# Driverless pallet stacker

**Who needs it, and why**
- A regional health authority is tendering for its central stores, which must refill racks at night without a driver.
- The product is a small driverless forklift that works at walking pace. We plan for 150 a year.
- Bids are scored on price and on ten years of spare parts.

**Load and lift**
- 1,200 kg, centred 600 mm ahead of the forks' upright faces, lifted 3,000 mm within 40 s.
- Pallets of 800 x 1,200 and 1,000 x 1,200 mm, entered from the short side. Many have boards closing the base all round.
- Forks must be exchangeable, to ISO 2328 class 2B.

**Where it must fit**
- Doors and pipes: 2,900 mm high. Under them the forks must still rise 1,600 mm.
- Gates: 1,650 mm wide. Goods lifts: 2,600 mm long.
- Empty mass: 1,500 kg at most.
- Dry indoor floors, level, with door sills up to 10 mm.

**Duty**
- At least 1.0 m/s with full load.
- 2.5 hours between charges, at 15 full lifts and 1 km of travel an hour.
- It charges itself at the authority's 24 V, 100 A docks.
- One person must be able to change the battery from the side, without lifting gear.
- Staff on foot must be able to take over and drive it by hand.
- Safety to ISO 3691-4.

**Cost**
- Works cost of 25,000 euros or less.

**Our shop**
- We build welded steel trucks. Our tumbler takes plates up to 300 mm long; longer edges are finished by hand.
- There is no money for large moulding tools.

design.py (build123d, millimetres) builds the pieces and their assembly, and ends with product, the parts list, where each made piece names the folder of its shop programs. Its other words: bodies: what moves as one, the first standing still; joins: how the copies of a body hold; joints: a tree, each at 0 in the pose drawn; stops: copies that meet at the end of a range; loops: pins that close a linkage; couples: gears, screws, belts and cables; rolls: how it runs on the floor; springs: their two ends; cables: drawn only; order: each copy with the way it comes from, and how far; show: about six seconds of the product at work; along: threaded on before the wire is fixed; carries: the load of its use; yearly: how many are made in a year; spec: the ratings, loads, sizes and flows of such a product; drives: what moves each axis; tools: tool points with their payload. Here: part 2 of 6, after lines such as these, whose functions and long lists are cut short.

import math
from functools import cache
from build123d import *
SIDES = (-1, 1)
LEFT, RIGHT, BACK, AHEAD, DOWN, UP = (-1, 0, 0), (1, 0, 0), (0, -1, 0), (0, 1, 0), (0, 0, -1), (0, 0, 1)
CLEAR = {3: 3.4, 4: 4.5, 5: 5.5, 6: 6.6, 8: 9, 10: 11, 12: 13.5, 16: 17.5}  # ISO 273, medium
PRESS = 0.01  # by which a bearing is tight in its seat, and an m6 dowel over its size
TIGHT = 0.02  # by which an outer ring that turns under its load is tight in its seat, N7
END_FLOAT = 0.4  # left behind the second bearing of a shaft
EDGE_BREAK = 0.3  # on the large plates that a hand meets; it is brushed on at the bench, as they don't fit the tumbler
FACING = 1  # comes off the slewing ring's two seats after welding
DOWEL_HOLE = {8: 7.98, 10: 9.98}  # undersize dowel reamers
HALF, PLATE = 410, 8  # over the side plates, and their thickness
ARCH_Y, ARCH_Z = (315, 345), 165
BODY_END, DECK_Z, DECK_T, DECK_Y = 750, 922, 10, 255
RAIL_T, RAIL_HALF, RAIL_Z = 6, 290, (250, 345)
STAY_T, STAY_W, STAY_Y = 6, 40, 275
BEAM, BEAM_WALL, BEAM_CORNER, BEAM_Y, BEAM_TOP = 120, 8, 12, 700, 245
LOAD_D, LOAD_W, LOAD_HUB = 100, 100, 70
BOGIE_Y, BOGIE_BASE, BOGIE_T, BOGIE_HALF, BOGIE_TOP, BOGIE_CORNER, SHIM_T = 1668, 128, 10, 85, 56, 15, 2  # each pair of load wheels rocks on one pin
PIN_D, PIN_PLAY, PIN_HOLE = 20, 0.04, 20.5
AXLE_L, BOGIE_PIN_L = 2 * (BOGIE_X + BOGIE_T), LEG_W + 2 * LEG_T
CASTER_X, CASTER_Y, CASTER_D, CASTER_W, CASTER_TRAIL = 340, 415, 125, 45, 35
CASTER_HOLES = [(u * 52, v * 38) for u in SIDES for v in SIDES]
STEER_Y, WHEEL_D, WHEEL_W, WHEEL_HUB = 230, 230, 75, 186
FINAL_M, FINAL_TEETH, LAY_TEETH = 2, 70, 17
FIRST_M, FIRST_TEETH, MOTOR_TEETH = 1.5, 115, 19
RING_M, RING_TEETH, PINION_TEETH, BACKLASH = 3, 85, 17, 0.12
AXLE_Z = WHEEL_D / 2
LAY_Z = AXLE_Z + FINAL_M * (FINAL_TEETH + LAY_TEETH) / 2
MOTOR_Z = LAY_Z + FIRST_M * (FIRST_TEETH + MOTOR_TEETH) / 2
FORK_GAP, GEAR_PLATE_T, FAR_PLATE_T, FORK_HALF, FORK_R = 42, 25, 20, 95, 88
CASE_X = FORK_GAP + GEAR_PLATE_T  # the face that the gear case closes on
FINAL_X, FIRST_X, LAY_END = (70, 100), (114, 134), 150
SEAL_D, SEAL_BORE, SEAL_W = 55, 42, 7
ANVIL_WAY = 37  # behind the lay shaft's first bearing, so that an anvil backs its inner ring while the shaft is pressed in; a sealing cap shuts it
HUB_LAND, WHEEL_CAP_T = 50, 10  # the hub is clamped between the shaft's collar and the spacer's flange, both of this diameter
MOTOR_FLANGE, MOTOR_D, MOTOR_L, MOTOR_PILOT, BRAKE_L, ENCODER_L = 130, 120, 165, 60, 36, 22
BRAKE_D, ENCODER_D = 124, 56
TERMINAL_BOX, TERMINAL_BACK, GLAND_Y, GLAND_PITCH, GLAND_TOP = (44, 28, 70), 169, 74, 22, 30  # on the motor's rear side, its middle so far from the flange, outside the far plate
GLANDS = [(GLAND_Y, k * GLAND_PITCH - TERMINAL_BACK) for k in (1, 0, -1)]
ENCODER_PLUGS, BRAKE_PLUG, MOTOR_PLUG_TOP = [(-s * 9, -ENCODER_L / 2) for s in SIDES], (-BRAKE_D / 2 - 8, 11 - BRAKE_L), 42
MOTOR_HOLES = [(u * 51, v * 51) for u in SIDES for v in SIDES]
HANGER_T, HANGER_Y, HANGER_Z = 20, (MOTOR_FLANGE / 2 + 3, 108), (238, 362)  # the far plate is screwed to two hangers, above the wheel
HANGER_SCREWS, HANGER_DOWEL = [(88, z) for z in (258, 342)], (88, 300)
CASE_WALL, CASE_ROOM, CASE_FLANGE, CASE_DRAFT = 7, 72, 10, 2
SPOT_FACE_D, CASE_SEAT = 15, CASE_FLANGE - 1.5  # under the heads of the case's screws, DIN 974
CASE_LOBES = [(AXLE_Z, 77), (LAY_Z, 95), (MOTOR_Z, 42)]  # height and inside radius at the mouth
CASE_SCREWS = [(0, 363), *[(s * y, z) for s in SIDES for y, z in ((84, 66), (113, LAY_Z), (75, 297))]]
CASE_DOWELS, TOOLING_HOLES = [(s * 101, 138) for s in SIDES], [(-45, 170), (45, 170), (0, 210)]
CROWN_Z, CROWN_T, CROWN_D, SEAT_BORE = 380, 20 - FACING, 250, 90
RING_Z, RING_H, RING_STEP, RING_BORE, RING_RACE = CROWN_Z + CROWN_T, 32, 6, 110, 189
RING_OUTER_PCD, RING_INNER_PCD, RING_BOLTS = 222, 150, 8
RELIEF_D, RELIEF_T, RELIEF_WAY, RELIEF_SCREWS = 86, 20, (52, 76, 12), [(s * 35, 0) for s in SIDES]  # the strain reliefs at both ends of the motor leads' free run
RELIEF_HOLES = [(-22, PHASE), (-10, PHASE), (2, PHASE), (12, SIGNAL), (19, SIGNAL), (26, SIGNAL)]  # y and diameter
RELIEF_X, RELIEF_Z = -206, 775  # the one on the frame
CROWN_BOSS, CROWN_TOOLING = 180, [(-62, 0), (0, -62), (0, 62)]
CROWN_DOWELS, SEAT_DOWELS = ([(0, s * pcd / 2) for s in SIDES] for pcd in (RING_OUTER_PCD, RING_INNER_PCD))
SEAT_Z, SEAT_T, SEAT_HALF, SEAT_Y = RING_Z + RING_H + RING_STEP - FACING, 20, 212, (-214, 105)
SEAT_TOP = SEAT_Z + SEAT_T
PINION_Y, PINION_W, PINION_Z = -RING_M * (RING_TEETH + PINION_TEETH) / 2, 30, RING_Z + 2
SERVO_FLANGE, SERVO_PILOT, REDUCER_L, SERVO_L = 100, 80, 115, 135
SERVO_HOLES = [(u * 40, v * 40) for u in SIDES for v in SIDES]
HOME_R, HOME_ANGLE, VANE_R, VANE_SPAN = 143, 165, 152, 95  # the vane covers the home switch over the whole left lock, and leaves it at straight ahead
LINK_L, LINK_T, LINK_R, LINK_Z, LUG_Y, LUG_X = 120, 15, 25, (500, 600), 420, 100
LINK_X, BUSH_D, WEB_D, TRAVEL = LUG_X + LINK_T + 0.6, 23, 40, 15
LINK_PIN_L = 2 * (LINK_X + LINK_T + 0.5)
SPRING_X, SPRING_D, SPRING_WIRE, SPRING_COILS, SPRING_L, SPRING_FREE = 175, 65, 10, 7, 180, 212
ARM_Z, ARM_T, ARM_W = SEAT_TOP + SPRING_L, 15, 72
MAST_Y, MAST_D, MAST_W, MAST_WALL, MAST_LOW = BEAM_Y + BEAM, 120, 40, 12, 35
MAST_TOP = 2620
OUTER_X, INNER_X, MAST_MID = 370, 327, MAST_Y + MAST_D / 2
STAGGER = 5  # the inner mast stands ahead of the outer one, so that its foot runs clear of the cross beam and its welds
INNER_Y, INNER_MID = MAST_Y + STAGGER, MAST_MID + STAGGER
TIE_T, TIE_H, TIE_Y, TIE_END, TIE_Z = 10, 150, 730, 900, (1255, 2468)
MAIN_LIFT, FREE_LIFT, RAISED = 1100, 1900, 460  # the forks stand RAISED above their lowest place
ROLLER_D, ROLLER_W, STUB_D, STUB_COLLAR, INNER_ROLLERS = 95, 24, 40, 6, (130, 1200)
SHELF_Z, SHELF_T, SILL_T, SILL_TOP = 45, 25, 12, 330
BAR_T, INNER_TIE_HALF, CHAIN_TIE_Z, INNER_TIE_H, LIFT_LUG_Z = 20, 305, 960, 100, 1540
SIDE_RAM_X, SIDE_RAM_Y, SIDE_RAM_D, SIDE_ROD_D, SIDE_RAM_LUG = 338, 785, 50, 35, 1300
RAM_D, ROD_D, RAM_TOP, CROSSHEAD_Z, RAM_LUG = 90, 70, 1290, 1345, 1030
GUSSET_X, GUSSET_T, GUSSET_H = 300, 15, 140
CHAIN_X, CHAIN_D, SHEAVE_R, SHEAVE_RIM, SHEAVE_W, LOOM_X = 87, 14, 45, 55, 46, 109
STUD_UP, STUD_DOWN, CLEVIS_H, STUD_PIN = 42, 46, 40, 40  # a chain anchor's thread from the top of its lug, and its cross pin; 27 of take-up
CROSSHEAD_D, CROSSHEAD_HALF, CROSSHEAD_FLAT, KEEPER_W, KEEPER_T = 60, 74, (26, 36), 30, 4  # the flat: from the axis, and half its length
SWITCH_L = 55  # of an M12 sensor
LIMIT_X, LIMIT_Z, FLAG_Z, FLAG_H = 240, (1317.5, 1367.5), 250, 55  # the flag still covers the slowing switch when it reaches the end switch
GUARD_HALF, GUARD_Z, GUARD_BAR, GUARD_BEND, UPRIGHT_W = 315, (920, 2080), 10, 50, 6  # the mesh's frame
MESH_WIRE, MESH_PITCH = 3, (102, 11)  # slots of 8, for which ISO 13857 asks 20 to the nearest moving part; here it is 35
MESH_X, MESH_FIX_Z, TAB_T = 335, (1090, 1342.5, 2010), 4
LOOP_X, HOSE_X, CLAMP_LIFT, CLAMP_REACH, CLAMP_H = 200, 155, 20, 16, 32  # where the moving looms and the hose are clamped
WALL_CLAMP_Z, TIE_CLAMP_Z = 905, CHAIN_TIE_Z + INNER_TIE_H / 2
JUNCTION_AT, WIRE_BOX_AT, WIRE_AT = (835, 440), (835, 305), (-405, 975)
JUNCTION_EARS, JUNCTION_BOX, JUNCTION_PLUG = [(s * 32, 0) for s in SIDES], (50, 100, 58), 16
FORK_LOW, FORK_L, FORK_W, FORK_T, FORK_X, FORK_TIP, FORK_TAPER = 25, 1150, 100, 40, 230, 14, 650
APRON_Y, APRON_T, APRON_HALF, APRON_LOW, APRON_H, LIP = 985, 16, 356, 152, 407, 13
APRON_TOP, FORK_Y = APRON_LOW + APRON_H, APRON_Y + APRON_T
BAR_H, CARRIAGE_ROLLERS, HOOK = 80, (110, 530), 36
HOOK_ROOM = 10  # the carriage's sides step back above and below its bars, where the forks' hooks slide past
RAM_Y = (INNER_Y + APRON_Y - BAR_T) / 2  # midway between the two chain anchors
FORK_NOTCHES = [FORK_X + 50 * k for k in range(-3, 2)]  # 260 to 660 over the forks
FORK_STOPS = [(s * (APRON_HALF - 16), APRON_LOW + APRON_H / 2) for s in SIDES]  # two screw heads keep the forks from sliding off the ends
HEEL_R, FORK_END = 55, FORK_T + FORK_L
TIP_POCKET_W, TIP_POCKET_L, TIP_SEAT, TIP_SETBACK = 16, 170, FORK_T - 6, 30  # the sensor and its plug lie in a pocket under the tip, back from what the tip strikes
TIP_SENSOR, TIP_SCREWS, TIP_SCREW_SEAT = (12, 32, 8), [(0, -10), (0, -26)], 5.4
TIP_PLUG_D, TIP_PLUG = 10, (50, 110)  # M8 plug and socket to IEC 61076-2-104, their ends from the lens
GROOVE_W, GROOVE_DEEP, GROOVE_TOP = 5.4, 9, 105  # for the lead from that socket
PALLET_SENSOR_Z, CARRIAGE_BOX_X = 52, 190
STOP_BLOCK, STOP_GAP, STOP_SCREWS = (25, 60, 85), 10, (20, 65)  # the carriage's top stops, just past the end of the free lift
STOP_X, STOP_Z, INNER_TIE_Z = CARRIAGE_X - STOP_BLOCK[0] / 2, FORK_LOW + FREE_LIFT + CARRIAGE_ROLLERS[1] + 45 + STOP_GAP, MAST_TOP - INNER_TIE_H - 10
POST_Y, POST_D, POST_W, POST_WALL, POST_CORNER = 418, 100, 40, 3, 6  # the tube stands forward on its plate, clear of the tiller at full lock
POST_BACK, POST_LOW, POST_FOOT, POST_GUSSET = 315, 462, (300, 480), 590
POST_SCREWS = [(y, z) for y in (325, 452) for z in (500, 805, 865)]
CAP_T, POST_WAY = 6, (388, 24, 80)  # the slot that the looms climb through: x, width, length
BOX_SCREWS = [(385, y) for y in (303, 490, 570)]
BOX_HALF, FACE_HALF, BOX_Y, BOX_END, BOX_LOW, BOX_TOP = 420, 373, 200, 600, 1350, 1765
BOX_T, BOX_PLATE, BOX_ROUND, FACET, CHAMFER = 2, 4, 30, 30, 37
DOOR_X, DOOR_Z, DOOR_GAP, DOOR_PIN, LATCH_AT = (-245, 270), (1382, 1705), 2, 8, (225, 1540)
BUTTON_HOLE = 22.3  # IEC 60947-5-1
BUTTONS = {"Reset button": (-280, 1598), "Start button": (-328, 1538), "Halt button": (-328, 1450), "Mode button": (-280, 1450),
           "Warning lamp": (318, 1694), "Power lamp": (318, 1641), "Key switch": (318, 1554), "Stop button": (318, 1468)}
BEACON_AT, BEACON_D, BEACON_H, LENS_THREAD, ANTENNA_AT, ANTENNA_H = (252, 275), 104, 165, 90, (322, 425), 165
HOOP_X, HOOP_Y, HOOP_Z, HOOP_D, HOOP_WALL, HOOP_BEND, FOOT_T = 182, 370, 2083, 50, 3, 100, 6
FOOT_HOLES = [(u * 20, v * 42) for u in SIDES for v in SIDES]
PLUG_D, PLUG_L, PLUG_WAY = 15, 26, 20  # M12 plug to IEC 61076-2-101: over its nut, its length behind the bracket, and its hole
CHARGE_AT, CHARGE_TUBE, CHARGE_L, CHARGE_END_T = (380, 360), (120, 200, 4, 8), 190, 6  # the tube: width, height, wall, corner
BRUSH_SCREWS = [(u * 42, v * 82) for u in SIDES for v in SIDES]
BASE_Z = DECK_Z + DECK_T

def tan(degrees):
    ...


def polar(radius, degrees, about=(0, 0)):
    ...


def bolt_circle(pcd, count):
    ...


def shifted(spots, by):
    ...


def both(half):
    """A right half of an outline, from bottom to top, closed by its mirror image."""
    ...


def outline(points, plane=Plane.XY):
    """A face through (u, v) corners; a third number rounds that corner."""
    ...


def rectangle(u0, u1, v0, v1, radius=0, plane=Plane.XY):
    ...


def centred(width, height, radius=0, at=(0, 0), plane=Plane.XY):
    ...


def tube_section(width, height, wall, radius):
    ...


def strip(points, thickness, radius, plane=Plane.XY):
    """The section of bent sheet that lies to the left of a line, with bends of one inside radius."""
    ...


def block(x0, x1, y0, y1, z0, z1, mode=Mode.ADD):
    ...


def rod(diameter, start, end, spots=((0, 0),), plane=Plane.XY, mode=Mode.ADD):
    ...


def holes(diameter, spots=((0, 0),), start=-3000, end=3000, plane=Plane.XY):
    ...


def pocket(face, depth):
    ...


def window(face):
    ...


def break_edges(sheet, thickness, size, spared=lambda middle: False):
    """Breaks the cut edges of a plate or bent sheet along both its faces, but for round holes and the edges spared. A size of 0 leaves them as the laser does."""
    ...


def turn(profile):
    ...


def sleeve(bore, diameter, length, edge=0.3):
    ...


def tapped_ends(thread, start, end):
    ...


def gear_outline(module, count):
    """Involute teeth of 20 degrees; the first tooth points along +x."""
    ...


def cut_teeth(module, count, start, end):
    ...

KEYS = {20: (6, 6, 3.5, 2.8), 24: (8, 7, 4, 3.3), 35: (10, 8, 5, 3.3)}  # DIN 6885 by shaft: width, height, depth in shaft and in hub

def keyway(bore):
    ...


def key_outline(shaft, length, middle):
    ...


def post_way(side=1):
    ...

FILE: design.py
def make_charger_end():
    with BuildPart() as p:
        extrude(centred(*CHARGE_TUBE[:2], CHARGE_TUBE[3]), CHARGE_END_T)
        window(centred(80, 110, 15))
        holes(6, BRUSH_SCREWS)
    return p.part


def make_brush_plate():
    with BuildPart() as p:
        extrude(centred(110, 190, 8), 14)
        holes(CLEAR[6], BRUSH_SCREWS)
    return p.part


def make_charging_contact():
    with BuildPart() as p:
        extrude(centred(96, 40, 4), 8)
        chamfer(p.faces().sort_by(Axis.Z)[-1].edges(), 3)
    return p.part


# Wheels

def make_pin(length):
    with BuildPart() as p:
        turn(pin_profile(length))
        tapped_ends(10, 0, length)
    return p.part


def pin_profile(length, diameter=PIN_D):
    radius = (diameter - PIN_PLAY) / 2
    return [(0, 0), (radius, 0, 1), (radius, length, 1), (0, length)]


def make_bogie_pin():
    return make_pin(BOGIE_PIN_L)


def make_load_axle():
    with BuildPart() as p:
        turn(pin_profile(AXLE_L))
    return p.part


BOGIE_AXLES = [(s * BOGIE_BASE / 2, 0) for s in SIDES]


def make_bogie_plate():  # its top corners end the rocking against the leg's back
    with BuildPart() as p:
        extrude(rectangle(-BOGIE_HALF, BOGIE_HALF, -24, BOGIE_TOP, BOGIE_CORNER), BOGIE_T)
        holes(BUSH_D)
        holes(PIN_D, BOGIE_AXLES)
        for s in SIDES:
            holes(5, [(0, BOGIE_T / 2)], s * BOGIE_BASE / 2, s * BOGIE_HALF, Plane.YZ)
    return p.part


def make_tyre(diameter, width, bore, edge):
    with BuildPart() as p:
        rod(diameter, -width / 2, width / 2)
        fillet(p.edges().filter_by(GeomType.CIRCLE), edge)
        holes(bore)
    return p.part


def make_load_wheel():
    with BuildPart() as p:
        rod(LOAD_HUB, -LOAD_W / 2, LOAD_W / 2)
        holes(40)
        for s in SIDES:
            holes(47 - TIGHT, start=s * (LOAD_W / 2 - 14), end=s * LOAD_W)  # seats for 6204
    return p.part


def make_load_tyre():
    return make_tyre(LOAD_D, LOAD_W, LOAD_HUB, 4)


def make_caster_plate():
    with BuildPart() as p:
        extrude(centred(128, 100, 8), -8)
        rod(76, -20, -8)
        rod(30, -27, -20)
        holes(CLEAR[10], CASTER_HOLES)
    return p.part


def make_caster_fork():
    axle, half = CASTER_D / 2 - ARCH_Z, CASTER_W / 2 + 2
    with BuildPart() as p:
        extrude(outline([(-42, -20), (42, -20), (CASTER_TRAIL + 30, axle - 20, 16), (CASTER_TRAIL - 18, axle - 20, 16), (-42, -40)], Plane.YZ), half + 6, both=True)
        block(-half, half, -99, 99, -200, -30, Mode.SUBTRACT)
        holes(30.1, start=-27.1, end=0)
        rod(16, -half - 6, half + 6, [(CASTER_TRAIL, axle)], Plane.YZ)
        for s in SIDES:
            rod(26, s * (half + 6), s * (half + 13), [(CASTER_TRAIL, axle)], Plane.YZ)
            rod(24, s * (half - 1.9), s * half, [(CASTER_TRAIL, axle)], Plane.YZ)
    return p.part


def make_caster_wheel():
    return make_tyre(CASTER_D, CASTER_W, 16.1, 6)


# Drive unit: the gear train runs up the outside of one fork plate, from the wheel to the motor above it

def make_gear_plate(edge=EDGE_BREAK):
    with BuildPart() as p:
        extrude(outline(both([(FORK_R + 8, AXLE_Z - FORK_R, 35), (128, LAY_Z - 50, 60), (128, LAY_Z + 40, 60), (FORK_HALF, CROWN_Z)])), GEAR_PLATE_T)
        break_edges(p.part, GEAR_PLATE_T, edge)
        holes(SEAL_D, [(0, AXLE_Z)])
        holes(72 - PRESS, [(0, AXLE_Z)], start=GEAR_PLATE_T - 17)  # 6207
        holes(47 - PRESS, [(0, LAY_Z)], start=GEAR_PLATE_T - 14)  # 6204
        holes(ANVIL_WAY, [(0, LAY_Z)])
        holes(MOTOR_PILOT, [(0, MOTOR_Z)])
        holes(8, CASE_SCREWS)
        holes(8, shifted(MOTOR_HOLES, (0, MOTOR_Z)), end=20)  # blind, so that no grease gets out
        holes(DOWEL_HOLE[8], CASE_DOWELS, start=GEAR_PLATE_T - 15)
    return p.part


def make_sealing_cap():  # z = 0 on its closed face
    rim = ANVIL_WAY / 2
    with BuildPart() as p:
        turn([(0, 0), (rim, 0, 0.3), (rim, SEAL_W, 0.8), (rim - 2, SEAL_W), (rim - 2, 1.5), (0, 1.5)])
    return p.part


FAR_SCREWS, FAR_DOWELS = ([(s * y, z) for s in SIDES for y, z in spots] for spots in (HANGER_SCREWS, [HANGER_DOWEL]))


def make_far_plate(edge=EDGE_BREAK):  # with it and its bearing off, the wheel slides off its shaft and the gear case stays shut
    gap, half = HANGER_Y
    with BuildPart() as p:
        extrude(outline(both([(55, AXLE_Z - 62, 45), (half, LAY_Z, 60), (half, HANGER_Z[1], 8), (gap, HANGER_Z[1], 8), (gap, MOTOR_Z - gap, 8)])), FAR_PLATE_T)
        break_edges(p.part, FAR_PLATE_T, edge)
        holes(52, [(0, AXLE_Z)])
        holes(62 - PRESS, [(0, AXLE_Z)], start=FAR_PLATE_T - 16 - END_FLOAT)  # 6206
        holes(CLEAR[10], FAR_SCREWS)
        holes(10.02, FAR_DOWELS)
        holes(CLEAR[6], TOOLING_HOLES)
    return p.part


def make_plate_hanger():
    inner, outer = HANGER_Y
    with BuildPart() as p:
        extrude(outline([(inner, HANGER_Z[0], 5), (outer, HANGER_Z[0], 5), (outer, HANGER_Z[1]), (FORK_HALF, CROWN_Z), (inner, CROWN_Z)]), HANGER_T)
        holes(10, HANGER_SCREWS)
        holes(DOWEL_HOLE[10], [HANGER_DOWEL])
    return p.part


def make_crown_plate():  # with the vane for the home switch
    start, rim = HOME_ANGLE - VANE_SPAN, CROWN_D / 2 - 5
    with BuildPart() as p:
        rod(CROWN_D, 0, CROWN_T)
        revolve(rectangle(rim, VANE_R, 0, CROWN_T, plane=Plane.XZ).rotate(Axis.Z, start), Axis.Z, VANE_SPAN)
        rod(CROWN_BOSS, CROWN_T, CROWN_T + FACING)  # left as rolled inside the ring
        window(centred(*RELIEF_WAY))
        holes(5, RELIEF_SCREWS)
        holes(CLEAR[6], CROWN_TOOLING)
        holes(10, bolt_circle(RING_OUTER_PCD, RING_BOLTS))
        holes(DOWEL_HOLE[8], CROWN_DOWELS)
    return p.part


def make_strain_relief():  # its two halves close round the leads and squeeze their inserts; they are drawn as one
    with BuildPart() as p:
        turn([(0, 0), (RELIEF_D / 2, 0), (RELIEF_D / 2, RELIEF_T, 1.5), (0, RELIEF_T)])
        for y, diameter in RELIEF_HOLES:
            holes(diameter, [(0, y)])
        holes(CLEAR[5], RELIEF_SCREWS)
    return p.part


def make_relief_bracket():  # it hangs from the deck; x is up, from the strain relief's middle
    half, top, edge = RELIEF_D / 2 + 7, DECK_Z - RELIEF_Z, DECK_Y + 15 - STEER_Y
    with BuildPart() as p:
        extrude(outline([(-half, -half, 40), (half, -half, 40), (top - 25, edge, 10), (top, edge), (top, edge + 60), (top - 25, edge + 60, 10), (half, half, 10), (-half, half, 40)]), STAY_T)
        window(centred(*RELIEF_WAY))
        holes(5, RELIEF_SCREWS)
    return p.part


def case_outline(grow, z=0):
    """The belt line round the three shafts of the gear case."""
    with BuildSketch(Plane.XY.offset(z)) as sketch:
        corners = []
        for (z0, r0), (z1, r1) in zip(CASE_LOBES, CASE_LOBES[1:]):
            angle = math.degrees(math.asin((r0 - r1) / (z1 - z0)))
            corners += [polar(r0 + grow, angle, (0, z0)), polar(r1 + grow, angle, (0, z1))]
        Polygon(*both(corners), align=None)
        for height, radius in CASE_LOBES:
            with Locations((0, height)):
                Circle(radius + grow)
    return sketch.sketch.face()


@cache
def case_casting(stock):
    """The outside of the gear case as cast, with stock on its joint face."""
    depth, boss = CASE_ROOM + CASE_WALL, LAY_END - CASE_X + CASE_WALL + 2
    with BuildPart() as p:
        extrude(case_outline(CASE_WALL + stock * tan(CASE_DRAFT), -stock), depth + stock, dir=UP, taper=CASE_DRAFT)
        fillet(p.faces().sort_by(Axis.Z)[-1].edges(), 12)
        rim = outline(both([(88, AXLE_Z - FORK_R, 35), (130, LAY_Z, 100), (85, 312, 30), (22, CROWN_Z - 3, 20)]), Plane.XY.offset(-stock))
        extrude(rim, CASE_FLANGE + stock, taper=CASE_DRAFT)
        with Locations((0, LAY_Z, (depth + boss) / 2 - 1)):
            Cone(42, 41, boss - depth + 2)
        for level in (CASE_FLANGE, depth):
            fillet(p.faces().filter_by(Plane.XY).sort_by(lambda face: abs(face.center().Z - level))[0].inner_wires().edges(), 2.5)
    return p.part


def case_room(stock):
    with BuildPart() as p:
        extrude(case_outline(stock * tan(CASE_DRAFT), -stock), CASE_ROOM + stock, dir=UP, taper=CASE_DRAFT)
        fillet(p.faces().sort_by(Axis.Z)[-1].edges(), 4)
    return p.part


def make_gear_case():  # packed with grease and closed with a liquid gasket
    with BuildPart() as p:
        add(case_casting(0))
        add(case_room(0), mode=Mode.SUBTRACT)
        holes(47, [(0, LAY_Z)], 0, LAY_END - CASE_X + END_FLOAT)  # 6204
        holes(36, [(0, LAY_Z)], 0, LAY_END - CASE_X + 2)
        holes(CLEAR[8], CASE_SCREWS)
        holes(SPOT_FACE_D, CASE_SCREWS, start=CASE_SEAT)
        holes(8.05, CASE_DOWELS)
    return p.part


SHAFT_START, COLLAR_END = -FORK_GAP - FAR_PLATE_T + 0.5, FORK_GAP - 0.5
FAR_JOURNAL, NEAR_JOURNAL, HUB_JOURNAL = 15 + PRESS / 2, 17.5 + PRESS / 2, 17.5
WHEEL_SHAFT = [(0, SHAFT_START), (FAR_JOURNAL, SHAFT_START, 1), (FAR_JOURNAL, 0.5 - WHEEL_W / 2), (HUB_JOURNAL, 0.5 - WHEEL_W / 2, 1), (HUB_JOURNAL, WHEEL_W / 2),
               (HUB_LAND / 2, WHEEL_W / 2, 0.3), (HUB_LAND / 2, COLLAR_END, 0.3), (SEAL_BORE / 2, COLLAR_END),
               (SEAL_BORE / 2, CASE_X - 17, 1), (NEAR_JOURNAL, CASE_X - 17), (NEAR_JOURNAL, FINAL_X[1] - 0.5, 1), (0, FINAL_X[1] - 0.5)]
WHEEL_KEY, FINAL_KEY = (35, 63, 0), (35, 28, sum(FINAL_X) / 2 - 2)  # shaft, length, middle
TWIN_KEYWAY = (35 + 2 * KEYS[35][3], KEYS[35][0])  # the wheel and the final gear take two keys each
LAY_KEY, PINION_KEY = (24, 18, sum(FIRST_X) / 2), (20, 25, PINION_W / 2)


def make_wheel_shaft():
    with BuildPart() as p:
        turn(WHEEL_SHAFT)
        for key in (WHEEL_KEY, FINAL_KEY):
            for angle in (0, 180):
                pocket(key_outline(*key).rotate(Axis.Z, angle), 10)
        tapped_ends(12, SHAFT_START, FINAL_X[1] - 0.5)
    return p.part


SPACER_L, SPACER_FLANGE, RING_LAND = FORK_GAP + FAR_PLATE_T - 16 - WHEEL_W / 2, 6, 39
WHEEL_SPACER = [(15.05, 0, 0.3), (HUB_LAND / 2, 0, 0.3), (HUB_LAND / 2, SPACER_FLANGE, 0.3), (RING_LAND / 2, SPACER_FLANGE), (RING_LAND / 2, SPACER_L, 0.3), (15.05, SPACER_L, 0.3)]
WHEEL_CAP = [(CLEAR[12] / 2, 0), (RING_LAND / 2, 0, 0.3), (RING_LAND / 2, WHEEL_CAP_T, 1), (CLEAR[12] / 2, WHEEL_CAP_T)]


def make_wheel_spacer():  # the bolt's 40 kN press its flange on the hub at 51 MPa
    with BuildPart() as p:
        turn(WHEEL_SPACER)
    return p.part


def make_wheel_cap():  # thick enough not to dish between the bolt's head and the bearing's inner ring
    with BuildPart() as p:
        turn(WHEEL_CAP)
    return p.part


def make_wheel_hub():
    half, rim = WHEEL_W / 2, WHEEL_HUB / 2
    with BuildPart() as p:
        turn([(17.51, -half, 1), (32, -half), (36, -9), (rim - 14, -9), (rim - 9, -half), (rim, -half), (rim, half), (rim - 9, half), (rim - 14, 9), (36, 9), (32, half), (17.51, half, 1)])
        Box(*TWIN_KEYWAY, 600, mode=Mode.SUBTRACT)
    return p.part


def make_drive_tyre():
    return make_tyre(WHEEL_D, WHEEL_W, WHEEL_HUB, 8)


def tip_radius(module, count):
    return module * (count / 2 + 1)


FINAL_GEAR = [(17.52, CASE_X, 0.5), (22, CASE_X), (22, FINAL_X[0]), (tip_radius(FINAL_M, FINAL_TEETH), FINAL_X[0], 0.5),
              (tip_radius(FINAL_M, FINAL_TEETH), FINAL_X[1], 0.5), (17.52, FINAL_X[1], 0.5)]
FIRST_GEAR = sleeve(24, 2 * tip_radius(FIRST_M, FIRST_TEETH), FIRST_X[1] - FIRST_X[0], 0.5)
PINION = sleeve(20.02, 2 * tip_radius(RING_M, PINION_TEETH), PINION_W, 0.5)
LAY_JOURNAL = 10 + PRESS / 2
LAY_SHAFT = [(0, CASE_X - 14), (LAY_JOURNAL, CASE_X - 14, 1), (LAY_JOURNAL, CASE_X), (13, CASE_X), (13, FINAL_X[0] - 1), (tip_radius(FINAL_M, LAY_TEETH), FINAL_X[0] - 1, 0.5),
             (tip_radius(FINAL_M, LAY_TEETH), FINAL_X[1] + 1, 0.5), (14, FINAL_X[1] + 1), (14, FIRST_X[0]), (12.015, FIRST_X[0]), (12.015, LAY_END - 14, 0.5),
             (LAY_JOURNAL, LAY_END - 14), (LAY_JOURNAL, LAY_END, 1), (0, LAY_END)]


def make_final_gear():
    with BuildPart() as p:
        turn(FINAL_GEAR)
        cut_teeth(FINAL_M, FINAL_TEETH, *FINAL_X)
        Box(*TWIN_KEYWAY, 600, mode=Mode.SUBTRACT)
    return p.part


def make_first_gear():
    with BuildPart() as p:
        turn(FIRST_GEAR)
        cut_teeth(FIRST_M, FIRST_TEETH, 0, FIRST_X[1] - FIRST_X[0])
        keyway(24)
    return p.part


def make_lay_shaft():
    with BuildPart() as p:
        turn(LAY_SHAFT)
        cut_teeth(FINAL_M, LAY_TEETH, FINAL_X[0] - 1, FINAL_X[1] + 1)
        pocket(key_outline(*LAY_KEY), 10)
    return p.part


def make_steering_pinion():
    with BuildPart() as p:
        turn(PINION)
        cut_teeth(RING_M, PINION_TEETH, 0, PINION_W)
        keyway(20)
    return p.part


def make_key(shaft, length, middle):
    with BuildPart() as p:
        extrude(key_outline(shaft, length, middle), KEYS[shaft][1])
    return p.part


def make_traction_stator():  # z = 0 on its flange, x is up; the lid of its terminal box faces the hood
    height, depth, length = TERMINAL_BOX
    inner, start = BRAKE_D / 2 + 1, length / 2 - TERMINAL_BACK
    with BuildPart() as p:
        extrude(centred(MOTOR_FLANGE, MOTOR_FLANGE, 12), -12)
        rod(MOTOR_D, -MOTOR_L, 0)
        rod(MOTOR_PILOT - 0.04, 0, 5)
        block(-height / 2, height / 2, 0, inner, -MOTOR_L, start)
        block(-height / 2, height / 2, inner, inner + depth, start - length, start)
        rod(18, height / 2, GLAND_TOP, GLANDS, Plane.YZ)
        holes(71, start=22 - MOTOR_L, end=-22)
        holes(24.05)
        holes(CLEAR[8], MOTOR_HOLES)
    return p.part


def make_traction_rotor():
    start, end = FIRST_X[0] - FORK_GAP - 2, FIRST_X[1] - FORK_GAP + 2
    with BuildPart() as p:
        rod(24, -MOTOR_L - BRAKE_L - 10, start)
        rod(70, 22.1 - MOTOR_L, -22.1)
        extrude(Plane.XY.offset(start) * gear_outline(FIRST_M, MOTOR_TEETH), end - start, dir=UP)
    return p.part


def make_traction_brake():
    rim = BRAKE_D / 2
    with BuildPart() as p:
        turn([(12.1, -BRAKE_L), (rim, -BRAKE_L, 2), (rim, -14), (rim - 6, -14), (rim - 6, -6), (rim, -6), (rim, 0), (12.1, 0)])
        extrude(centred(20, 16, 2, BRAKE_PLUG, Plane.YZ), 10, both=True)
        rod(PLUG_D, 10, MOTOR_PLUG_TOP, [BRAKE_PLUG], Plane.YZ)  # the coil's M12 plug
    return p.part


def make_traction_encoder():
    with BuildPart() as p:
        turn([(0, -ENCODER_L), (ENCODER_D / 2, -ENCODER_L, 2), (ENCODER_D / 2, 0), (12.1, 0), (12.1, -12), (0, -12)])
        rod(PLUG_D, 15, MOTOR_PLUG_TOP, ENCODER_PLUGS, Plane.YZ)  # an M12 plug for each channel
    return p.part


def make_toothed_ring():
    race = RING_RACE / 2
    with BuildPart() as p:
        extrude(gear_outline(RING_M, RING_TEETH), RING_H, dir=UP)
        revolve(outline([(0, 0), (race, 0), (race, 13), (race + 5, 18), (race, 23), (race, RING_H), (0, RING_H)], Plane.XZ), Axis.Z, mode=Mode.SUBTRACT)
        holes(CLEAR[10], bolt_circle(RING_OUTER_PCD, RING_BOLTS))
        holes(17.5, bolt_circle(RING_OUTER_PCD, RING_BOLTS), start=RING_H - 12)
        holes(8.02, [(v, u) for u, v in CROWN_DOWELS], end=12)
    return p.part


def make_fixed_ring():
    race, top = RING_RACE / 2 - 0.08, RING_H + RING_STEP
    with BuildPart() as p:
        turn([(RING_BORE / 2, RING_STEP, 1), (race, RING_STEP), (race, 13), (race + 5, 18), (race, 23), (race, top, 1), (RING_BORE / 2, top, 1)])
        holes(10, bolt_circle(RING_INNER_PCD, RING_BOLTS))
        holes(8.02, [(v, u) for u, v in SEAT_DOWELS], start=top - 12)
    return p.part


HOME_AT, PILOT_BORE = polar(HOME_R, HOME_ANGLE), SERVO_PILOT + 0.03


def make_drive_seat():  # the ring's dowels and the reducer's pilot set the centre distance of the steering gears
    with BuildPart() as p:
        extrude(outline(both([(62, SEAT_Y[0], 15), (SEAT_HALF, -40, 30), (SEAT_HALF, 40, 30), (LUG_X + 35, SEAT_Y[1], 15)])), SEAT_T)
        holes(SEAT_BORE)
        holes(RING_RACE + 2, end=FACING)
        holes(PILOT_BORE, [(0, PINION_Y)])
        holes(DOWEL_HOLE[8], SEAT_DOWELS)
        holes(CLEAR[10], bolt_circle(RING_INNER_PCD, RING_BOLTS))
        holes(8, shifted(SERVO_HOLES, (0, PINION_Y)))
        holes(CLEAR[12], [(s * SPRING_X, 0) for s in SIDES])
        holes(12, [HOME_AT])
    return p.part


def make_seat_cheek():
    pin = LUG_Y - LINK_L
    with BuildPart() as p:
        extrude(outline([(STEER_Y, SEAT_TOP), (pin + 28, SEAT_TOP), (pin + 28, LINK_Z[1] + 28, 20), (pin - 26, LINK_Z[1] + 28, 20)]), LINK_T)
        holes(PIN_D, [(pin, z) for z in LINK_Z])
    return p.part


def make_link_plate():
    with BuildPart() as p:
        with BuildSketch():
            SlotCenterToCenter(LINK_L, 2 * LINK_R)
        extrude(amount=LINK_T)
        holes(BUSH_D, [(s * LINK_L / 2, 0) for s in SIDES])
    return p.part


def make_link_web():  # its torsion holds the drive unit upright when the wheel pulls sideways
    with BuildPart() as p:
        rod(WEB_D, -LINK_X, LINK_X)
    return p.part


def make_link_pin():
    return make_pin(LINK_PIN_L)


def make_bush(bore, diameter, length):
    with BuildPart() as p:
        turn(sleeve(bore + 0.02, diameter, length))
    return p.part

SPRING_GUIDE = [(0, 0), (20, 0, 1), (20, SPRING_L - TRAVEL, 1), (12.5, SPRING_L - TRAVEL), (12.5, SPRING_L + ARM_T + TRAVEL, 1), (0, SPRING_L + ARM_T + TRAVEL)]


def make_spring_guide():  # its shoulder and its washer end the wheel's travel
    with BuildPart() as p:
        turn(SPRING_GUIDE)
        tapped_ends(12, 0, SPRING_L + ARM_T + TRAVEL)
    return p.part


def make_wheel_spring():
    with BuildPart() as p:
        rod(SPRING_D, 0, SPRING_L)
        holes(SPRING_D - 2 * SPRING_WIRE)
    return p.part


def make_steering_reducer():  # z = 0 on its flange
    with BuildPart() as p:
        extrude(centred(SERVO_FLANGE, SERVO_FLANGE, 8), 12)
        rod(88, 0, REDUCER_L)
        rod(SERVO_PILOT, -10, 0)
        holes(26.1, end=30)
        holes(CLEAR[8], SERVO_HOLES)
    return p.part


def make_steering_servo():
    with BuildPart() as p:
        extrude(centred(76, 76, 10), SERVO_L - 30)
        rod(64, 0, SERVO_L)  # multi-turn absolute encoder
        block(-52, -30, -16, 16, 55, 95)  # plug
    return p.part


def make_steering_shaft():  # z = 0 under the pinion
    with BuildPart() as p:
        rod(20, 0.5, PINION_W)
        rod(26, PINION_W, SEAT_TOP + 29.9 - PINION_Z)
        pocket(key_outline(*PINION_KEY), 10)
        holes(8, end=20)
    return p.part


def make_proximity_switch():  # z = 0 on its sensing face
    with BuildPart() as p:
        rod(12, 0, SWITCH_L)
    return p.part


# Mast

def make_mast_channel():  # a rolled mast profile with one wall thickness
    with BuildPart() as p:
        inside = MAST_D / 2 - MAST_WALL
        extrude(outline(both([(MAST_D / 2, 0), (MAST_D / 2, MAST_W), (inside, MAST_W), (inside, MAST_WALL)])), MAST_TOP - MAST_LOW)
        chamfer(p.edges().filter_by(Plane.XY), EDGE_BREAK)
    return p.part


def make_top_tie(edge=EDGE_BREAK):
    half = OUTER_X + TIE_T
    with BuildPart() as p:
        extrude(strip([(-half, TIE_END), (-half, TIE_Y), (half, TIE_Y), (half, TIE_END)], TIE_T, 12), TIE_H)
        break_edges(p.part, TIE_T, edge)
    return p.part


def make_middle_tie(edge=EDGE_BREAK):
    with BuildPart() as p:
        add(make_top_tie(edge))
        holes(6, [(s * MESH_X, MESH_FIX_Z[1] - TIE_Z[0]) for s in SIDES], plane=Plane.XZ)
        holes(CLEAR[10], [(s * (SIDE_RAM_X - 10), SIDE_RAM_LUG - TIE_Z[0]) for s in SIDES], plane=Plane.XZ)
        holes(12, [(LIMIT_X, z - TIE_Z[0]) for z in LIMIT_Z], plane=Plane.XZ)
    return p.part


def make_mast_stay(edge=EDGE_BREAK):
    with BuildPart() as p:
        extrude(outline([(BODY_END, BEAM_TOP), (MAST_MID + 10, BEAM_TOP), (MAST_MID + 10, DECK_Z, 20), (BODY_END, DECK_Z)]), TIE_T)
        break_edges(p.part, TIE_T, edge)
        holes(5, shifted(JUNCTION_EARS, JUNCTION_AT) + shifted(JUNCTION_EARS, WIRE_BOX_AT))
    return p.part


def make_mesh_clip():
    outer = OUTER_X + RAIL_T
    with BuildPart() as p:
        extrude(strip([(MESH_X - 15, TIE_Y), (outer, TIE_Y), (outer, MAST_MID - 20)], RAIL_T, 8), 15, both=True)
        holes(6, [(MESH_X, 0)], plane=Plane.XZ)
    return p.part


def make_guard_bow():  # square bar
    half = GUARD_HALF
    with BuildPart() as p:
        extrude(strip([(half, GUARD_Z[0]), (half, GUARD_Z[1]), (-half, GUARD_Z[1]), (-half, GUARD_Z[0])], GUARD_BAR, GUARD_BEND - GUARD_BAR / 2), GUARD_BAR)
    return p.part


def make_guard_rail():
    with BuildPart() as p:
        extrude(centred(GUARD_BAR, GUARD_BAR), GUARD_HALF - GUARD_BAR, both=True)
    return p.part


UPRIGHT_L = GUARD_Z[1] - GUARD_Z[0] - 2 * GUARD_BAR


def make_guard_upright():
    with BuildPart() as p:
        extrude(centred(UPRIGHT_W, GUARD_BAR), UPRIGHT_L)
    return p.part


def make_guard_tab():
    with BuildPart() as p:
        extrude(outline([(GUARD_HALF, -15), (MESH_X + 14, -15, 6), (MESH_X + 14, 15, 6), (GUARD_HALF, 15)]), TAB_T)
        holes(CLEAR[6], [(MESH_X, 0)])
    return p.part


def make_mesh_guard():  # round wires drawn square
    wide, high = MESH_PITCH
    across, up = round(2 * GUARD_HALF / wide), int((GUARD_Z[1] - GUARD_Z[0] - GUARD_BAR) / high)
    half, low = (across * wide + MESH_WIRE) / 2, (sum(GUARD_Z) - up * high - MESH_WIRE) / 2
    edge, field = (outline(both([(half - inset, low + inset), (half - inset, sum(GUARD_Z) - low - inset, GUARD_BEND - inset)])) for inset in (0, MESH_WIRE))
    slots = [((i - (across - 1) / 2) * wide, low + MESH_WIRE / 2 + (k + 0.5) * high) for i in range(across) for k in range(up)]
    snipped = [(x, z) for x, z in slots if abs(x - LIMIT_X) < wide / 2 and LIMIT_Z[0] - 16 < z < LIMIT_Z[1] + 16]  # for the mast switches' plugs, in front of the middle tie
    slot = centred(wide - MESH_WIRE, high - MESH_WIRE)
    gaps = [(Pos(spot) * slot & field).face() if spot[1] > GUARD_Z[1] - 2 * GUARD_BEND else Pos(spot) * slot for spot in slots if spot not in snipped]
    gaps.append(centred(wide - MESH_WIRE, len(snipped) * high - MESH_WIRE, at=(snipped[0][0], (snipped[0][1] + snipped[-1][1]) / 2)))
    with BuildPart() as p:
        extrude(Face(edge.outer_wire(), [gap.outer_wire() for gap in gaps]), MESH_WIRE, dir=UP, clean=False)
    return p.part


def make_ram_shelf(edge=EDGE_BREAK):
    tips, web, inside = INNER_X - MAST_W, INNER_X - MAST_WALL, MAST_D / 2 - MAST_WALL
    with BuildPart() as p:
        extrude(outline(both([(tips, 2 - inside), (web, 2 - inside), (web, inside)])), SHELF_T)
        holes(30.5, [(0, RAM_Y - INNER_MID)])
        if edge:
            chamfer(p.edges(), edge)
    return p.part


def make_inner_sill(edge=EDGE_BREAK):
    with BuildPart() as p:
        extrude(rectangle(MAST_W - INNER_X, INNER_X - MAST_W, SHELF_Z, SILL_TOP), SILL_T)
        break_edges(p.part, SILL_T, edge)
    return p.part


def make_limit_flag():
    with BuildPart() as p:
        extrude(rectangle(0, 32 + STAGGER, 0, FLAG_H), BAR_T)
    return p.part


def tie_plate():
    extrude(rectangle(-INNER_TIE_HALF, INNER_TIE_HALF, 0, INNER_TIE_H, 8), BAR_T)


STOP_FIXINGS = [(s * STOP_X, STOP_Z + z) for s in SIDES for z in STOP_SCREWS]


def make_inner_tie(edge=EDGE_BREAK):
    with BuildPart() as p:
        tie_plate()
        break_edges(p.part, BAR_T, edge)
        holes(CLEAR[10], shifted(STOP_FIXINGS, (0, -INNER_TIE_Z)))
    return p.part


def make_carriage_stop():
    width, depth, height = STOP_BLOCK
    with BuildPart() as p:
        extrude(centred(width, depth), height)
        holes(10, [(0, z) for z in STOP_SCREWS], depth / 2 - 25, depth / 2, Plane.XZ)
    return p.part


def make_chain_tie(edge=EDGE_BREAK):
    with BuildPart() as p:
        tie_plate()
        break_edges(p.part, BAR_T, edge)
        holes(CLEAR[10], [(0, RAM_LUG - CHAIN_TIE_Z)])
        holes(5, [(x, TIE_CLAMP_Z - CHAIN_TIE_Z) for x in (CLAMP_REACH - LOOM_X, LOOM_X - CLAMP_REACH, HOSE_X + CLAMP_REACH)])
    return p.part


def make_lift_lug(edge=EDGE_BREAK):
    with BuildPart() as p:
        rear, half = SIDE_RAM_Y - 30, OUTER_X - 5
        extrude(outline(both([(INNER_TIE_HALF - 60, rear + 15), (INNER_TIE_HALF, rear), (half, rear, 15), (half, MAST_Y - 5, 5), (INNER_X, MAST_Y - 5), (INNER_X, INNER_Y)])), BAR_T)
        break_edges(p.part, BAR_T, edge)
        holes(20.5, [(s * SIDE_RAM_X, SIDE_RAM_Y) for s in SIDES])
    return p.part


def make_lug_gusset():  # it carries the lift lug's overhang up the inner channel
    low, rear = LIFT_LUG_Z + BAR_T, SIDE_RAM_Y - 20
    with BuildPart() as p:
        extrude(outline([(rear, low), (INNER_Y - 10, low), (INNER_Y, low + 10), (INNER_Y, low + GUSSET_H), (INNER_Y - 12, low + GUSSET_H), (rear, low + 15)]), GUSSET_T)
    return p.part


def make_anchor_lug():  # y = 0 on its welded edge
    with BuildPart() as p:
        extrude(outline(both([(30, 0), (24, 52, 12)])), BAR_T)
        holes(CLEAR[16], [(0, RAM_Y - SHEAVE_R - INNER_Y)])
    return p.part


ROLLER_STUB = [(0, 0), (26, 0), (26, STUB_COLLAR, 0.5), (STUB_D / 2 + 0.02, STUB_COLLAR), (STUB_D / 2 + 0.02, STUB_COLLAR + 14, 1), (0, STUB_COLLAR + 14)]


def make_roller_stub():
    with BuildPart() as p:
        turn(ROLLER_STUB)
    return p.part


def make_roller_hub():  # with the side roller that bears on the web
    with BuildPart() as p:
        turn([(STUB_D / 2, 0, 0.5), (28, 0), (28, 8), (32, 12), (28, 16), (28, ROLLER_W - 2), (0, ROLLER_W - 2), (0, 14.5), (STUB_D / 2, 14.5)])
        rod(9, -14, 14, [(0, ROLLER_W - 3.8)], Plane.YZ)
    return p.part


def make_mast_roller():
    with BuildPart() as p:
        turn([(28.05, 0.5), (ROLLER_D / 2, 0.5, 2), (ROLLER_D / 2, ROLLER_W - 1, 2), (28.05, ROLLER_W - 1), (28.05, 16), (32.05, 12), (28.05, 8)])
    return p.part


RAM_FOOT, RAM_PISTON = 45, 30  # the solid foot of a barrel, and the guide collar of its plunger


def barrel(diameter, plunger, length, stroke, spigot):
    """A single-acting cylinder standing on z = 0; the plunger's collar runs from its foot to its gland."""
    bore, gland = plunger / 2 + 3.5, RAM_FOOT + RAM_PISTON + stroke
    turn([(0, -8), (spigot / 2, -8, 1), (spigot / 2, 0), (diameter / 2, 0), (diameter / 2, length, 2), (plunger / 2 + 0.05, length), (plunger / 2 + 0.05, gland),
          (bore, gland), (bore, RAM_FOOT), (0, RAM_FOOT)])


def plunger(diameter, shoulder, spigot, length):
    collar = diameter / 2 + 3.45
    turn([(0, RAM_FOOT), (collar, RAM_FOOT), (collar, RAM_FOOT + RAM_PISTON), (diameter / 2, RAM_FOOT + RAM_PISTON), (diameter / 2, shoulder, 1), (spigot / 2, shoulder),
          (spigot / 2, shoulder + length, 1), (0, shoulder + length)])
    holes(10, start=shoulder + length - 25, end=shoulder + length)


def make_side_ram():
    lug, reach = SIDE_RAM_LUG - BEAM_TOP, SIDE_RAM_Y - TIE_Y - TIE_T
    with BuildPart() as p:
        barrel(SIDE_RAM_D, SIDE_ROD_D, LIFT_LUG_Z - BEAM_TOP - 40, MAIN_LIFT, 20)
        block(-19, 19, -reach, -22, lug - 15, lug + 15)
        holes(10, [(u * 10, lug) for u in SIDES], reach - 20, reach, Plane.XZ)
    return p.part


def make_side_plunger():  # a tube, and the right one passes oil on to the free-lift ram; drawn solid
    with BuildPart() as p:
        plunger(SIDE_ROD_D, LIFT_LUG_Z - BEAM_TOP, 20, BAR_T - 0.5)
    return p.part


RAM_Z = SHELF_Z + SHELF_T


def make_free_lift_ram():
    lug, reach = RAM_LUG - RAM_Z, RAM_Y - INNER_Y
    with BuildPart() as p:
        barrel(RAM_D, ROD_D, RAM_TOP - RAM_Z, FREE_LIFT / 2, 30)
        block(-18, 18, -reach, -40, lug - 18, lug + 18)
        holes(10, [(0, lug)], reach - 18, reach, Plane.XZ)
    return p.part


def make_free_lift_plunger():
    with BuildPart() as p:
        plunger(ROD_D, CROSSHEAD_Z - RAM_Z - CROSSHEAD_D / 2 - 1, 30, 21)
    return p.part


CROSSHEAD_END = CROSSHEAD_HALF + 2 + 23.5
CROSSHEAD = [(0, -CROSSHEAD_END), *[(r, s * z, *c) for s in SIDES for r, z, *c in
                                    [(CROSSHEAD_D / 2, CROSSHEAD_HALF - 4, 1), (19, CROSSHEAD_HALF - 4), (19, CROSSHEAD_HALF + 2), (15, CROSSHEAD_HALF + 2), (15, CROSSHEAD_END, 1)][::s]],
             (0, CROSSHEAD_END)]


def make_crosshead():  # +x is up
    with BuildPart() as p:
        turn(CROSSHEAD)
        tapped_ends(12, -CROSSHEAD_END, CROSSHEAD_END)
        holes(30.2, end=-10, plane=Plane.YZ)
        holes(CLEAR[10], plane=Plane.YZ)
        block(CROSSHEAD_FLAT[0], CROSSHEAD_D, -CROSSHEAD_D, CROSSHEAD_D, -CROSSHEAD_FLAT[1], CROSSHEAD_FLAT[1], Mode.SUBTRACT)
    return p.part


def make_chain_keeper():  # it runs 3 over the sheaves' rims, so that a slack chain stays in its groove
    top, foot, end = SHEAVE_RIM + 3, CROSSHEAD_FLAT[1] - 6, SHEAVE_IN + SHEAVE_W
    with BuildPart() as p:
        section = [(-end, top), (-foot - 32, top), (-foot, CROSSHEAD_FLAT[0]), (foot, CROSSHEAD_FLAT[0]), (foot + 32, top), (end, top)]
        extrude(strip(section, KEEPER_T, 5, Plane.XZ), KEEPER_W / 2, both=True)
        holes(CLEAR[10])
    return p.part


SHEAVE_IN = CROSSHEAD_HALF - 2  # where a sheave begins, from the middle of the mast
CHAIN_GROOVE, LOOM_GROOVE = (CHAIN_X - SHEAVE_IN - 11, 22, SHEAVE_R - CHAIN_D / 2), (LOOM_X - SHEAVE_IN - 5, 10, SHEAVE_R - 4)  # start, width, radius
SHEAVE_SEAT, CLIP_GROOVE = 31 - TIGHT / 2, (27.8, 2.15, 32.5)  # the groove for DIN 472 62 x 2: start, width, radius
SHEAVE = [(26, 0, 0.5), (SHEAVE_RIM, 0, 0.5),
          *[corner for z, w, r in (CHAIN_GROOVE, LOOM_GROOVE) for corner in ((SHEAVE_RIM, z), (r, z), (r, z + w), (SHEAVE_RIM, z + w))],
          (SHEAVE_RIM, SHEAVE_W, 0.5), (SHEAVE_SEAT, SHEAVE_W, 1), (SHEAVE_SEAT, 4), (26, 4)]


def make_sheave():  # one groove for the chain and one for the fork loom; seat for 3206
    start, width, radius = CLIP_GROOVE
    with BuildPart() as p:
        turn(SHEAVE)
        holes(2 * radius, start=start, end=start + width)
    return p.part


def make_sheave_clip():
    with BuildPart() as p:
        rod(2 * CLIP_GROOVE[2], 0, 2)
        holes(54)
        block(-6, 6, 0, 40, 0, 2, Mode.SUBTRACT)
    return p.part


def make_chain_anchor():  # z = 0 on its lug
    with BuildPart() as p:
        rod(16, -STUD_DOWN, STUD_UP)
        extrude(centred(24, 16, 3, plane=Plane.XY.offset(STUD_UP)), CLEVIS_H)
        holes(4, [(0, -STUD_PIN)], plane=Plane.YZ)
    return p.part


def make_clamp(bore):  # its two halves are drawn as one
    with BuildPart() as p:
        extrude(rectangle(-bore / 2 - 4, CLAMP_REACH + 6, -8, 8, 3), CLAMP_H)
        holes(bore, [(0, CLAMP_LIFT)], plane=Plane.XZ)
        holes(CLEAR[5], [(CLAMP_REACH, 0)])
    return p.part


def make_junction_box():
    width, height, depth = JUNCTION_BOX
    with BuildPart() as p:
        extrude(centred(80, 30, 5), 4)
        extrude(centred(width, height, 8), depth)
        fillet(p.faces().sort_by(Axis.Z)[-1].edges(), 4)
        rod(PLUG_D, depth, depth + JUNCTION_PLUG)
        holes(CLEAR[5], JUNCTION_EARS)
    return p.part


def make_wire_encoder():
    reach = WIRE_AT[1] - WIRE_BOX_AT[0]
    with BuildPart() as p:
        extrude(rectangle(-42, reach, -20, 20, 5), 4)
        extrude(rectangle(reach - 70, reach + 12, -40, 40, 10), 50)
        rod(46, 50, 85, [(reach - 30, 0)])
        holes(CLEAR[5], JUNCTION_EARS)
    return p.part


# Carriage and forks

def make_carriage_side(edge=EDGE_BREAK):
    low, top = CARRIAGE_ROLLERS[0] - 45, CARRIAGE_ROLLERS[1] + 45
    rear, front = INNER_MID - 40, APRON_Y - BAR_T
    step, bars_low, bars_top = front - HOOK_ROOM, APRON_LOW + LIP, APRON_TOP - LIP
    with BuildPart() as p:
        extrude(outline([(rear, low, 15), (step, low, 15), (step, bars_low, 5), (front, bars_low), (front, bars_top), (step, bars_top, 5), (step, top, 15), (rear, top, 15)]), BAR_T)
        break_edges(p.part, BAR_T, edge)
    return p.part


def make_carriage_bar(edge=EDGE_BREAK):
    with BuildPart() as p:
        extrude(rectangle(-APRON_HALF, APRON_HALF, 0, BAR_H), BAR_T)
        break_edges(p.part, BAR_T, edge)
        for s in SIDES:
            holes(5, shifted(JUNCTION_EARS, (s * CARRIAGE_BOX_X, BAR_H / 2)))
    return p.part


def make_apron(edge=EDGE_BREAK):  # notched for the forks' lock pins
    with BuildPart() as p:
        extrude(rectangle(-APRON_HALF, APRON_HALF, APRON_LOW, APRON_TOP, 5), APRON_T)
        holes(10, FORK_STOPS)
        for s in SIDES:
            window(rectangle(s * 40, s * 240, APRON_LOW + LIP + BAR_H + 12, APRON_TOP - LIP - BAR_H - 12, 25))
            for x in FORK_NOTCHES:
                window(centred(17.5, 20, 2, (s * x, APRON_TOP)))
        break_edges(p.part, APRON_T, edge)
    return p.part


def make_wire_tab():
    with BuildPart() as p:
        extrude(rectangle(WIRE_AT[0] - 12, -APRON_HALF, APRON_Y - BAR_T, APRON_Y), STAY_T)
        holes(6.6, [WIRE_AT])
    return p.part


def make_sensor_tab():  # it holds the pallet sensor between the forks, behind the faces of their shanks
    with BuildPart() as p:
        extrude(outline(both([(16, PALLET_SENSOR_Z - 18, 8), (24, APRON_LOW)])), STAY_T)
        holes(12, [(0, PALLET_SENSOR_Z)])
    return p.part


def make_fork():  # x = 0 on the back of the shank; hooks to ISO 2328 class 2B
    tip, back, throat, socket = FORK_END, -HOOK, -APRON_T - 0.5, FORK_END - TIP_POCKET_L
    lower, upper = APRON_LOW - 0.8, APRON_TOP
    with BuildPart() as p:
        extrude(outline([(0, 0, HEEL_R), (tip - FORK_TAPER, 0), (tip, FORK_T - FORK_TIP, 4), (tip, FORK_T, 4), (FORK_T, FORK_T, 20), (FORK_T, upper + HOOK, 20), (back, upper + HOOK, 8),
                         (back, upper - LIP + 2), (throat, upper - LIP + 2), (throat, upper), (0, upper), (0, lower), (throat, lower), (throat, APRON_LOW + LIP - 2),
                         (back, APRON_LOW + LIP - 2), (back, lower - HOOK + 8, 8), (0, lower - HOOK, 5)]), FORK_W / 2, both=True)
        holes(16, [(-APRON_T / 2, 0)], -upper - HOOK, -upper, Plane.XZ)
        pocket(rectangle(socket, tip + 10, -TIP_POCKET_W / 2, TIP_POCKET_W / 2, 5, Plane.XZ.offset(-TIP_SEAT)), FORK_T)
        holes(3, [(tip - TIP_SETBACK + y, x) for x, y in TIP_SCREWS], plane=Plane.XZ)
        groove = [(-1, -1), (socket + 1, -1), (socket + 1, TIP_SEAT - 2), (tip - FORK_TAPER, GROOVE_DEEP),
                  (GROOVE_DEEP, GROOVE_DEEP, HEEL_R - GROOVE_DEEP), (GROOVE_DEEP, GROOVE_TOP), (-1, GROOVE_TOP)]
        pocket(outline(groove, Plane.XY.offset(-GROOVE_W / 2)), GROOVE_W)  # the sensor's lead is potted in here, under the blade and round the heel
    return p.part


def make_lock_pin():  # z = 0 on the hook
    with BuildPart() as p:
        turn([(0, -HOOK - 9), (8, -HOOK - 9, 1), (8, 0), (12, 0), (12, 8), (5, 8), (5, 18), (14, 22), (14, 30, 2), (0, 30)])
    return p.part


def make_tip_sensor():  # y = 0 on its lens, z = 0 on its seat; two screws and its plug free it, and the potted lead stays in the fork
    width, length, height = TIP_SENSOR
    lead = [(0, -TIP_PLUG_D / 2 - 0.2)]
    with BuildPart() as p:
        extrude(rectangle(-width / 2, width / 2, -length, 0, 1), -height)
        rod(3.5, length, TIP_PLUG[0], lead, Plane.XZ)
        rod(TIP_PLUG_D, *TIP_PLUG, lead, Plane.XZ)
        holes(CLEAR[3], TIP_SCREWS)
        holes(6.5, TIP_SCREWS, end=-TIP_SCREW_SEAT)
    return p.part


# Posts and control box

def make_post_plate(edge=EDGE_BREAK):
    y0, y1, top = POST_BACK, POST_Y + POST_D / 2 + 4, BOX_LOW - CAP_T
    with BuildPart() as p:
        extrude(outline([(POST_FOOT[0], POST_LOW, 8), (POST_FOOT[1], POST_LOW, 8), (POST_FOOT[1], DECK_Z), (y1, DECK_Z + 50), (y1, top - 100, 60), (POST_GUSSET, top - 15),
                         (POST_GUSSET, top), (y0, top), (y0, DECK_Z + 50), (POST_FOOT[0], DECK_Z)]), PLATE)
        break_edges(p.part, PLATE, edge)
        holes(CLEAR[8], POST_SCREWS)
    return p.part


def make_post_tube():
    with BuildPart() as p:
        extrude(tube_section(POST_W, POST_D, POST_WALL, POST_CORNER), BOX_LOW - CAP_T - BASE_Z)
    return p.part


def make_post_cap():
    with BuildPart() as p:
        extrude(rectangle(HALF - POST_W - 12, HALF + PLATE, BOX_SCREWS[0][1] - 13, POST_GUSSET, 5), CAP_T)
        window(post_way())
        holes(CLEAR[6], BOX_SCREWS)
    return p.part


FACET_Y = BOX_Y + (BOX_HALF - FACE_HALF) / tan(FACET)
CHAMFER_Z = BOX_TOP - (BOX_HALF - FACE_HALF) / tan(CHAMFER)
TOP_FITTINGS = [BEACON_AT, *[(s * ANTENNA_AT[0], ANTENNA_AT[1]) for s in SIDES]]
HOOP_SCREWS = [spot for s in SIDES for spot in shifted(FOOT_HOLES, (s * HOOP_X, HOOP_Y))]


def make_box_shell(edge=EDGE_BREAK):
    with BuildPart() as p:
        extrude(strip([(BOX_END, BOX_TOP), (BOX_Y, BOX_TOP), (BOX_Y, BOX_LOW)], BOX_T, BOX_ROUND - BOX_T, Plane.YZ), FACE_HALF, both=True)
        window(rectangle(DOOR_X[0] - DOOR_GAP, DOOR_X[1] + DOOR_GAP, DOOR_Z[0] - DOOR_GAP, DOOR_Z[1] + DOOR_GAP, 3, Plane.XZ))
        break_edges(p.part, BOX_T, edge)
        holes(BUTTON_HOLE, BUTTONS.values(), plane=Plane.XZ)
        holes(BUTTON_HOLE, TOP_FITTINGS + [(s * HOOP_X, HOOP_Y) for s in SIDES])
        holes(CLEAR[6], HOOP_SCREWS)
    return p.part
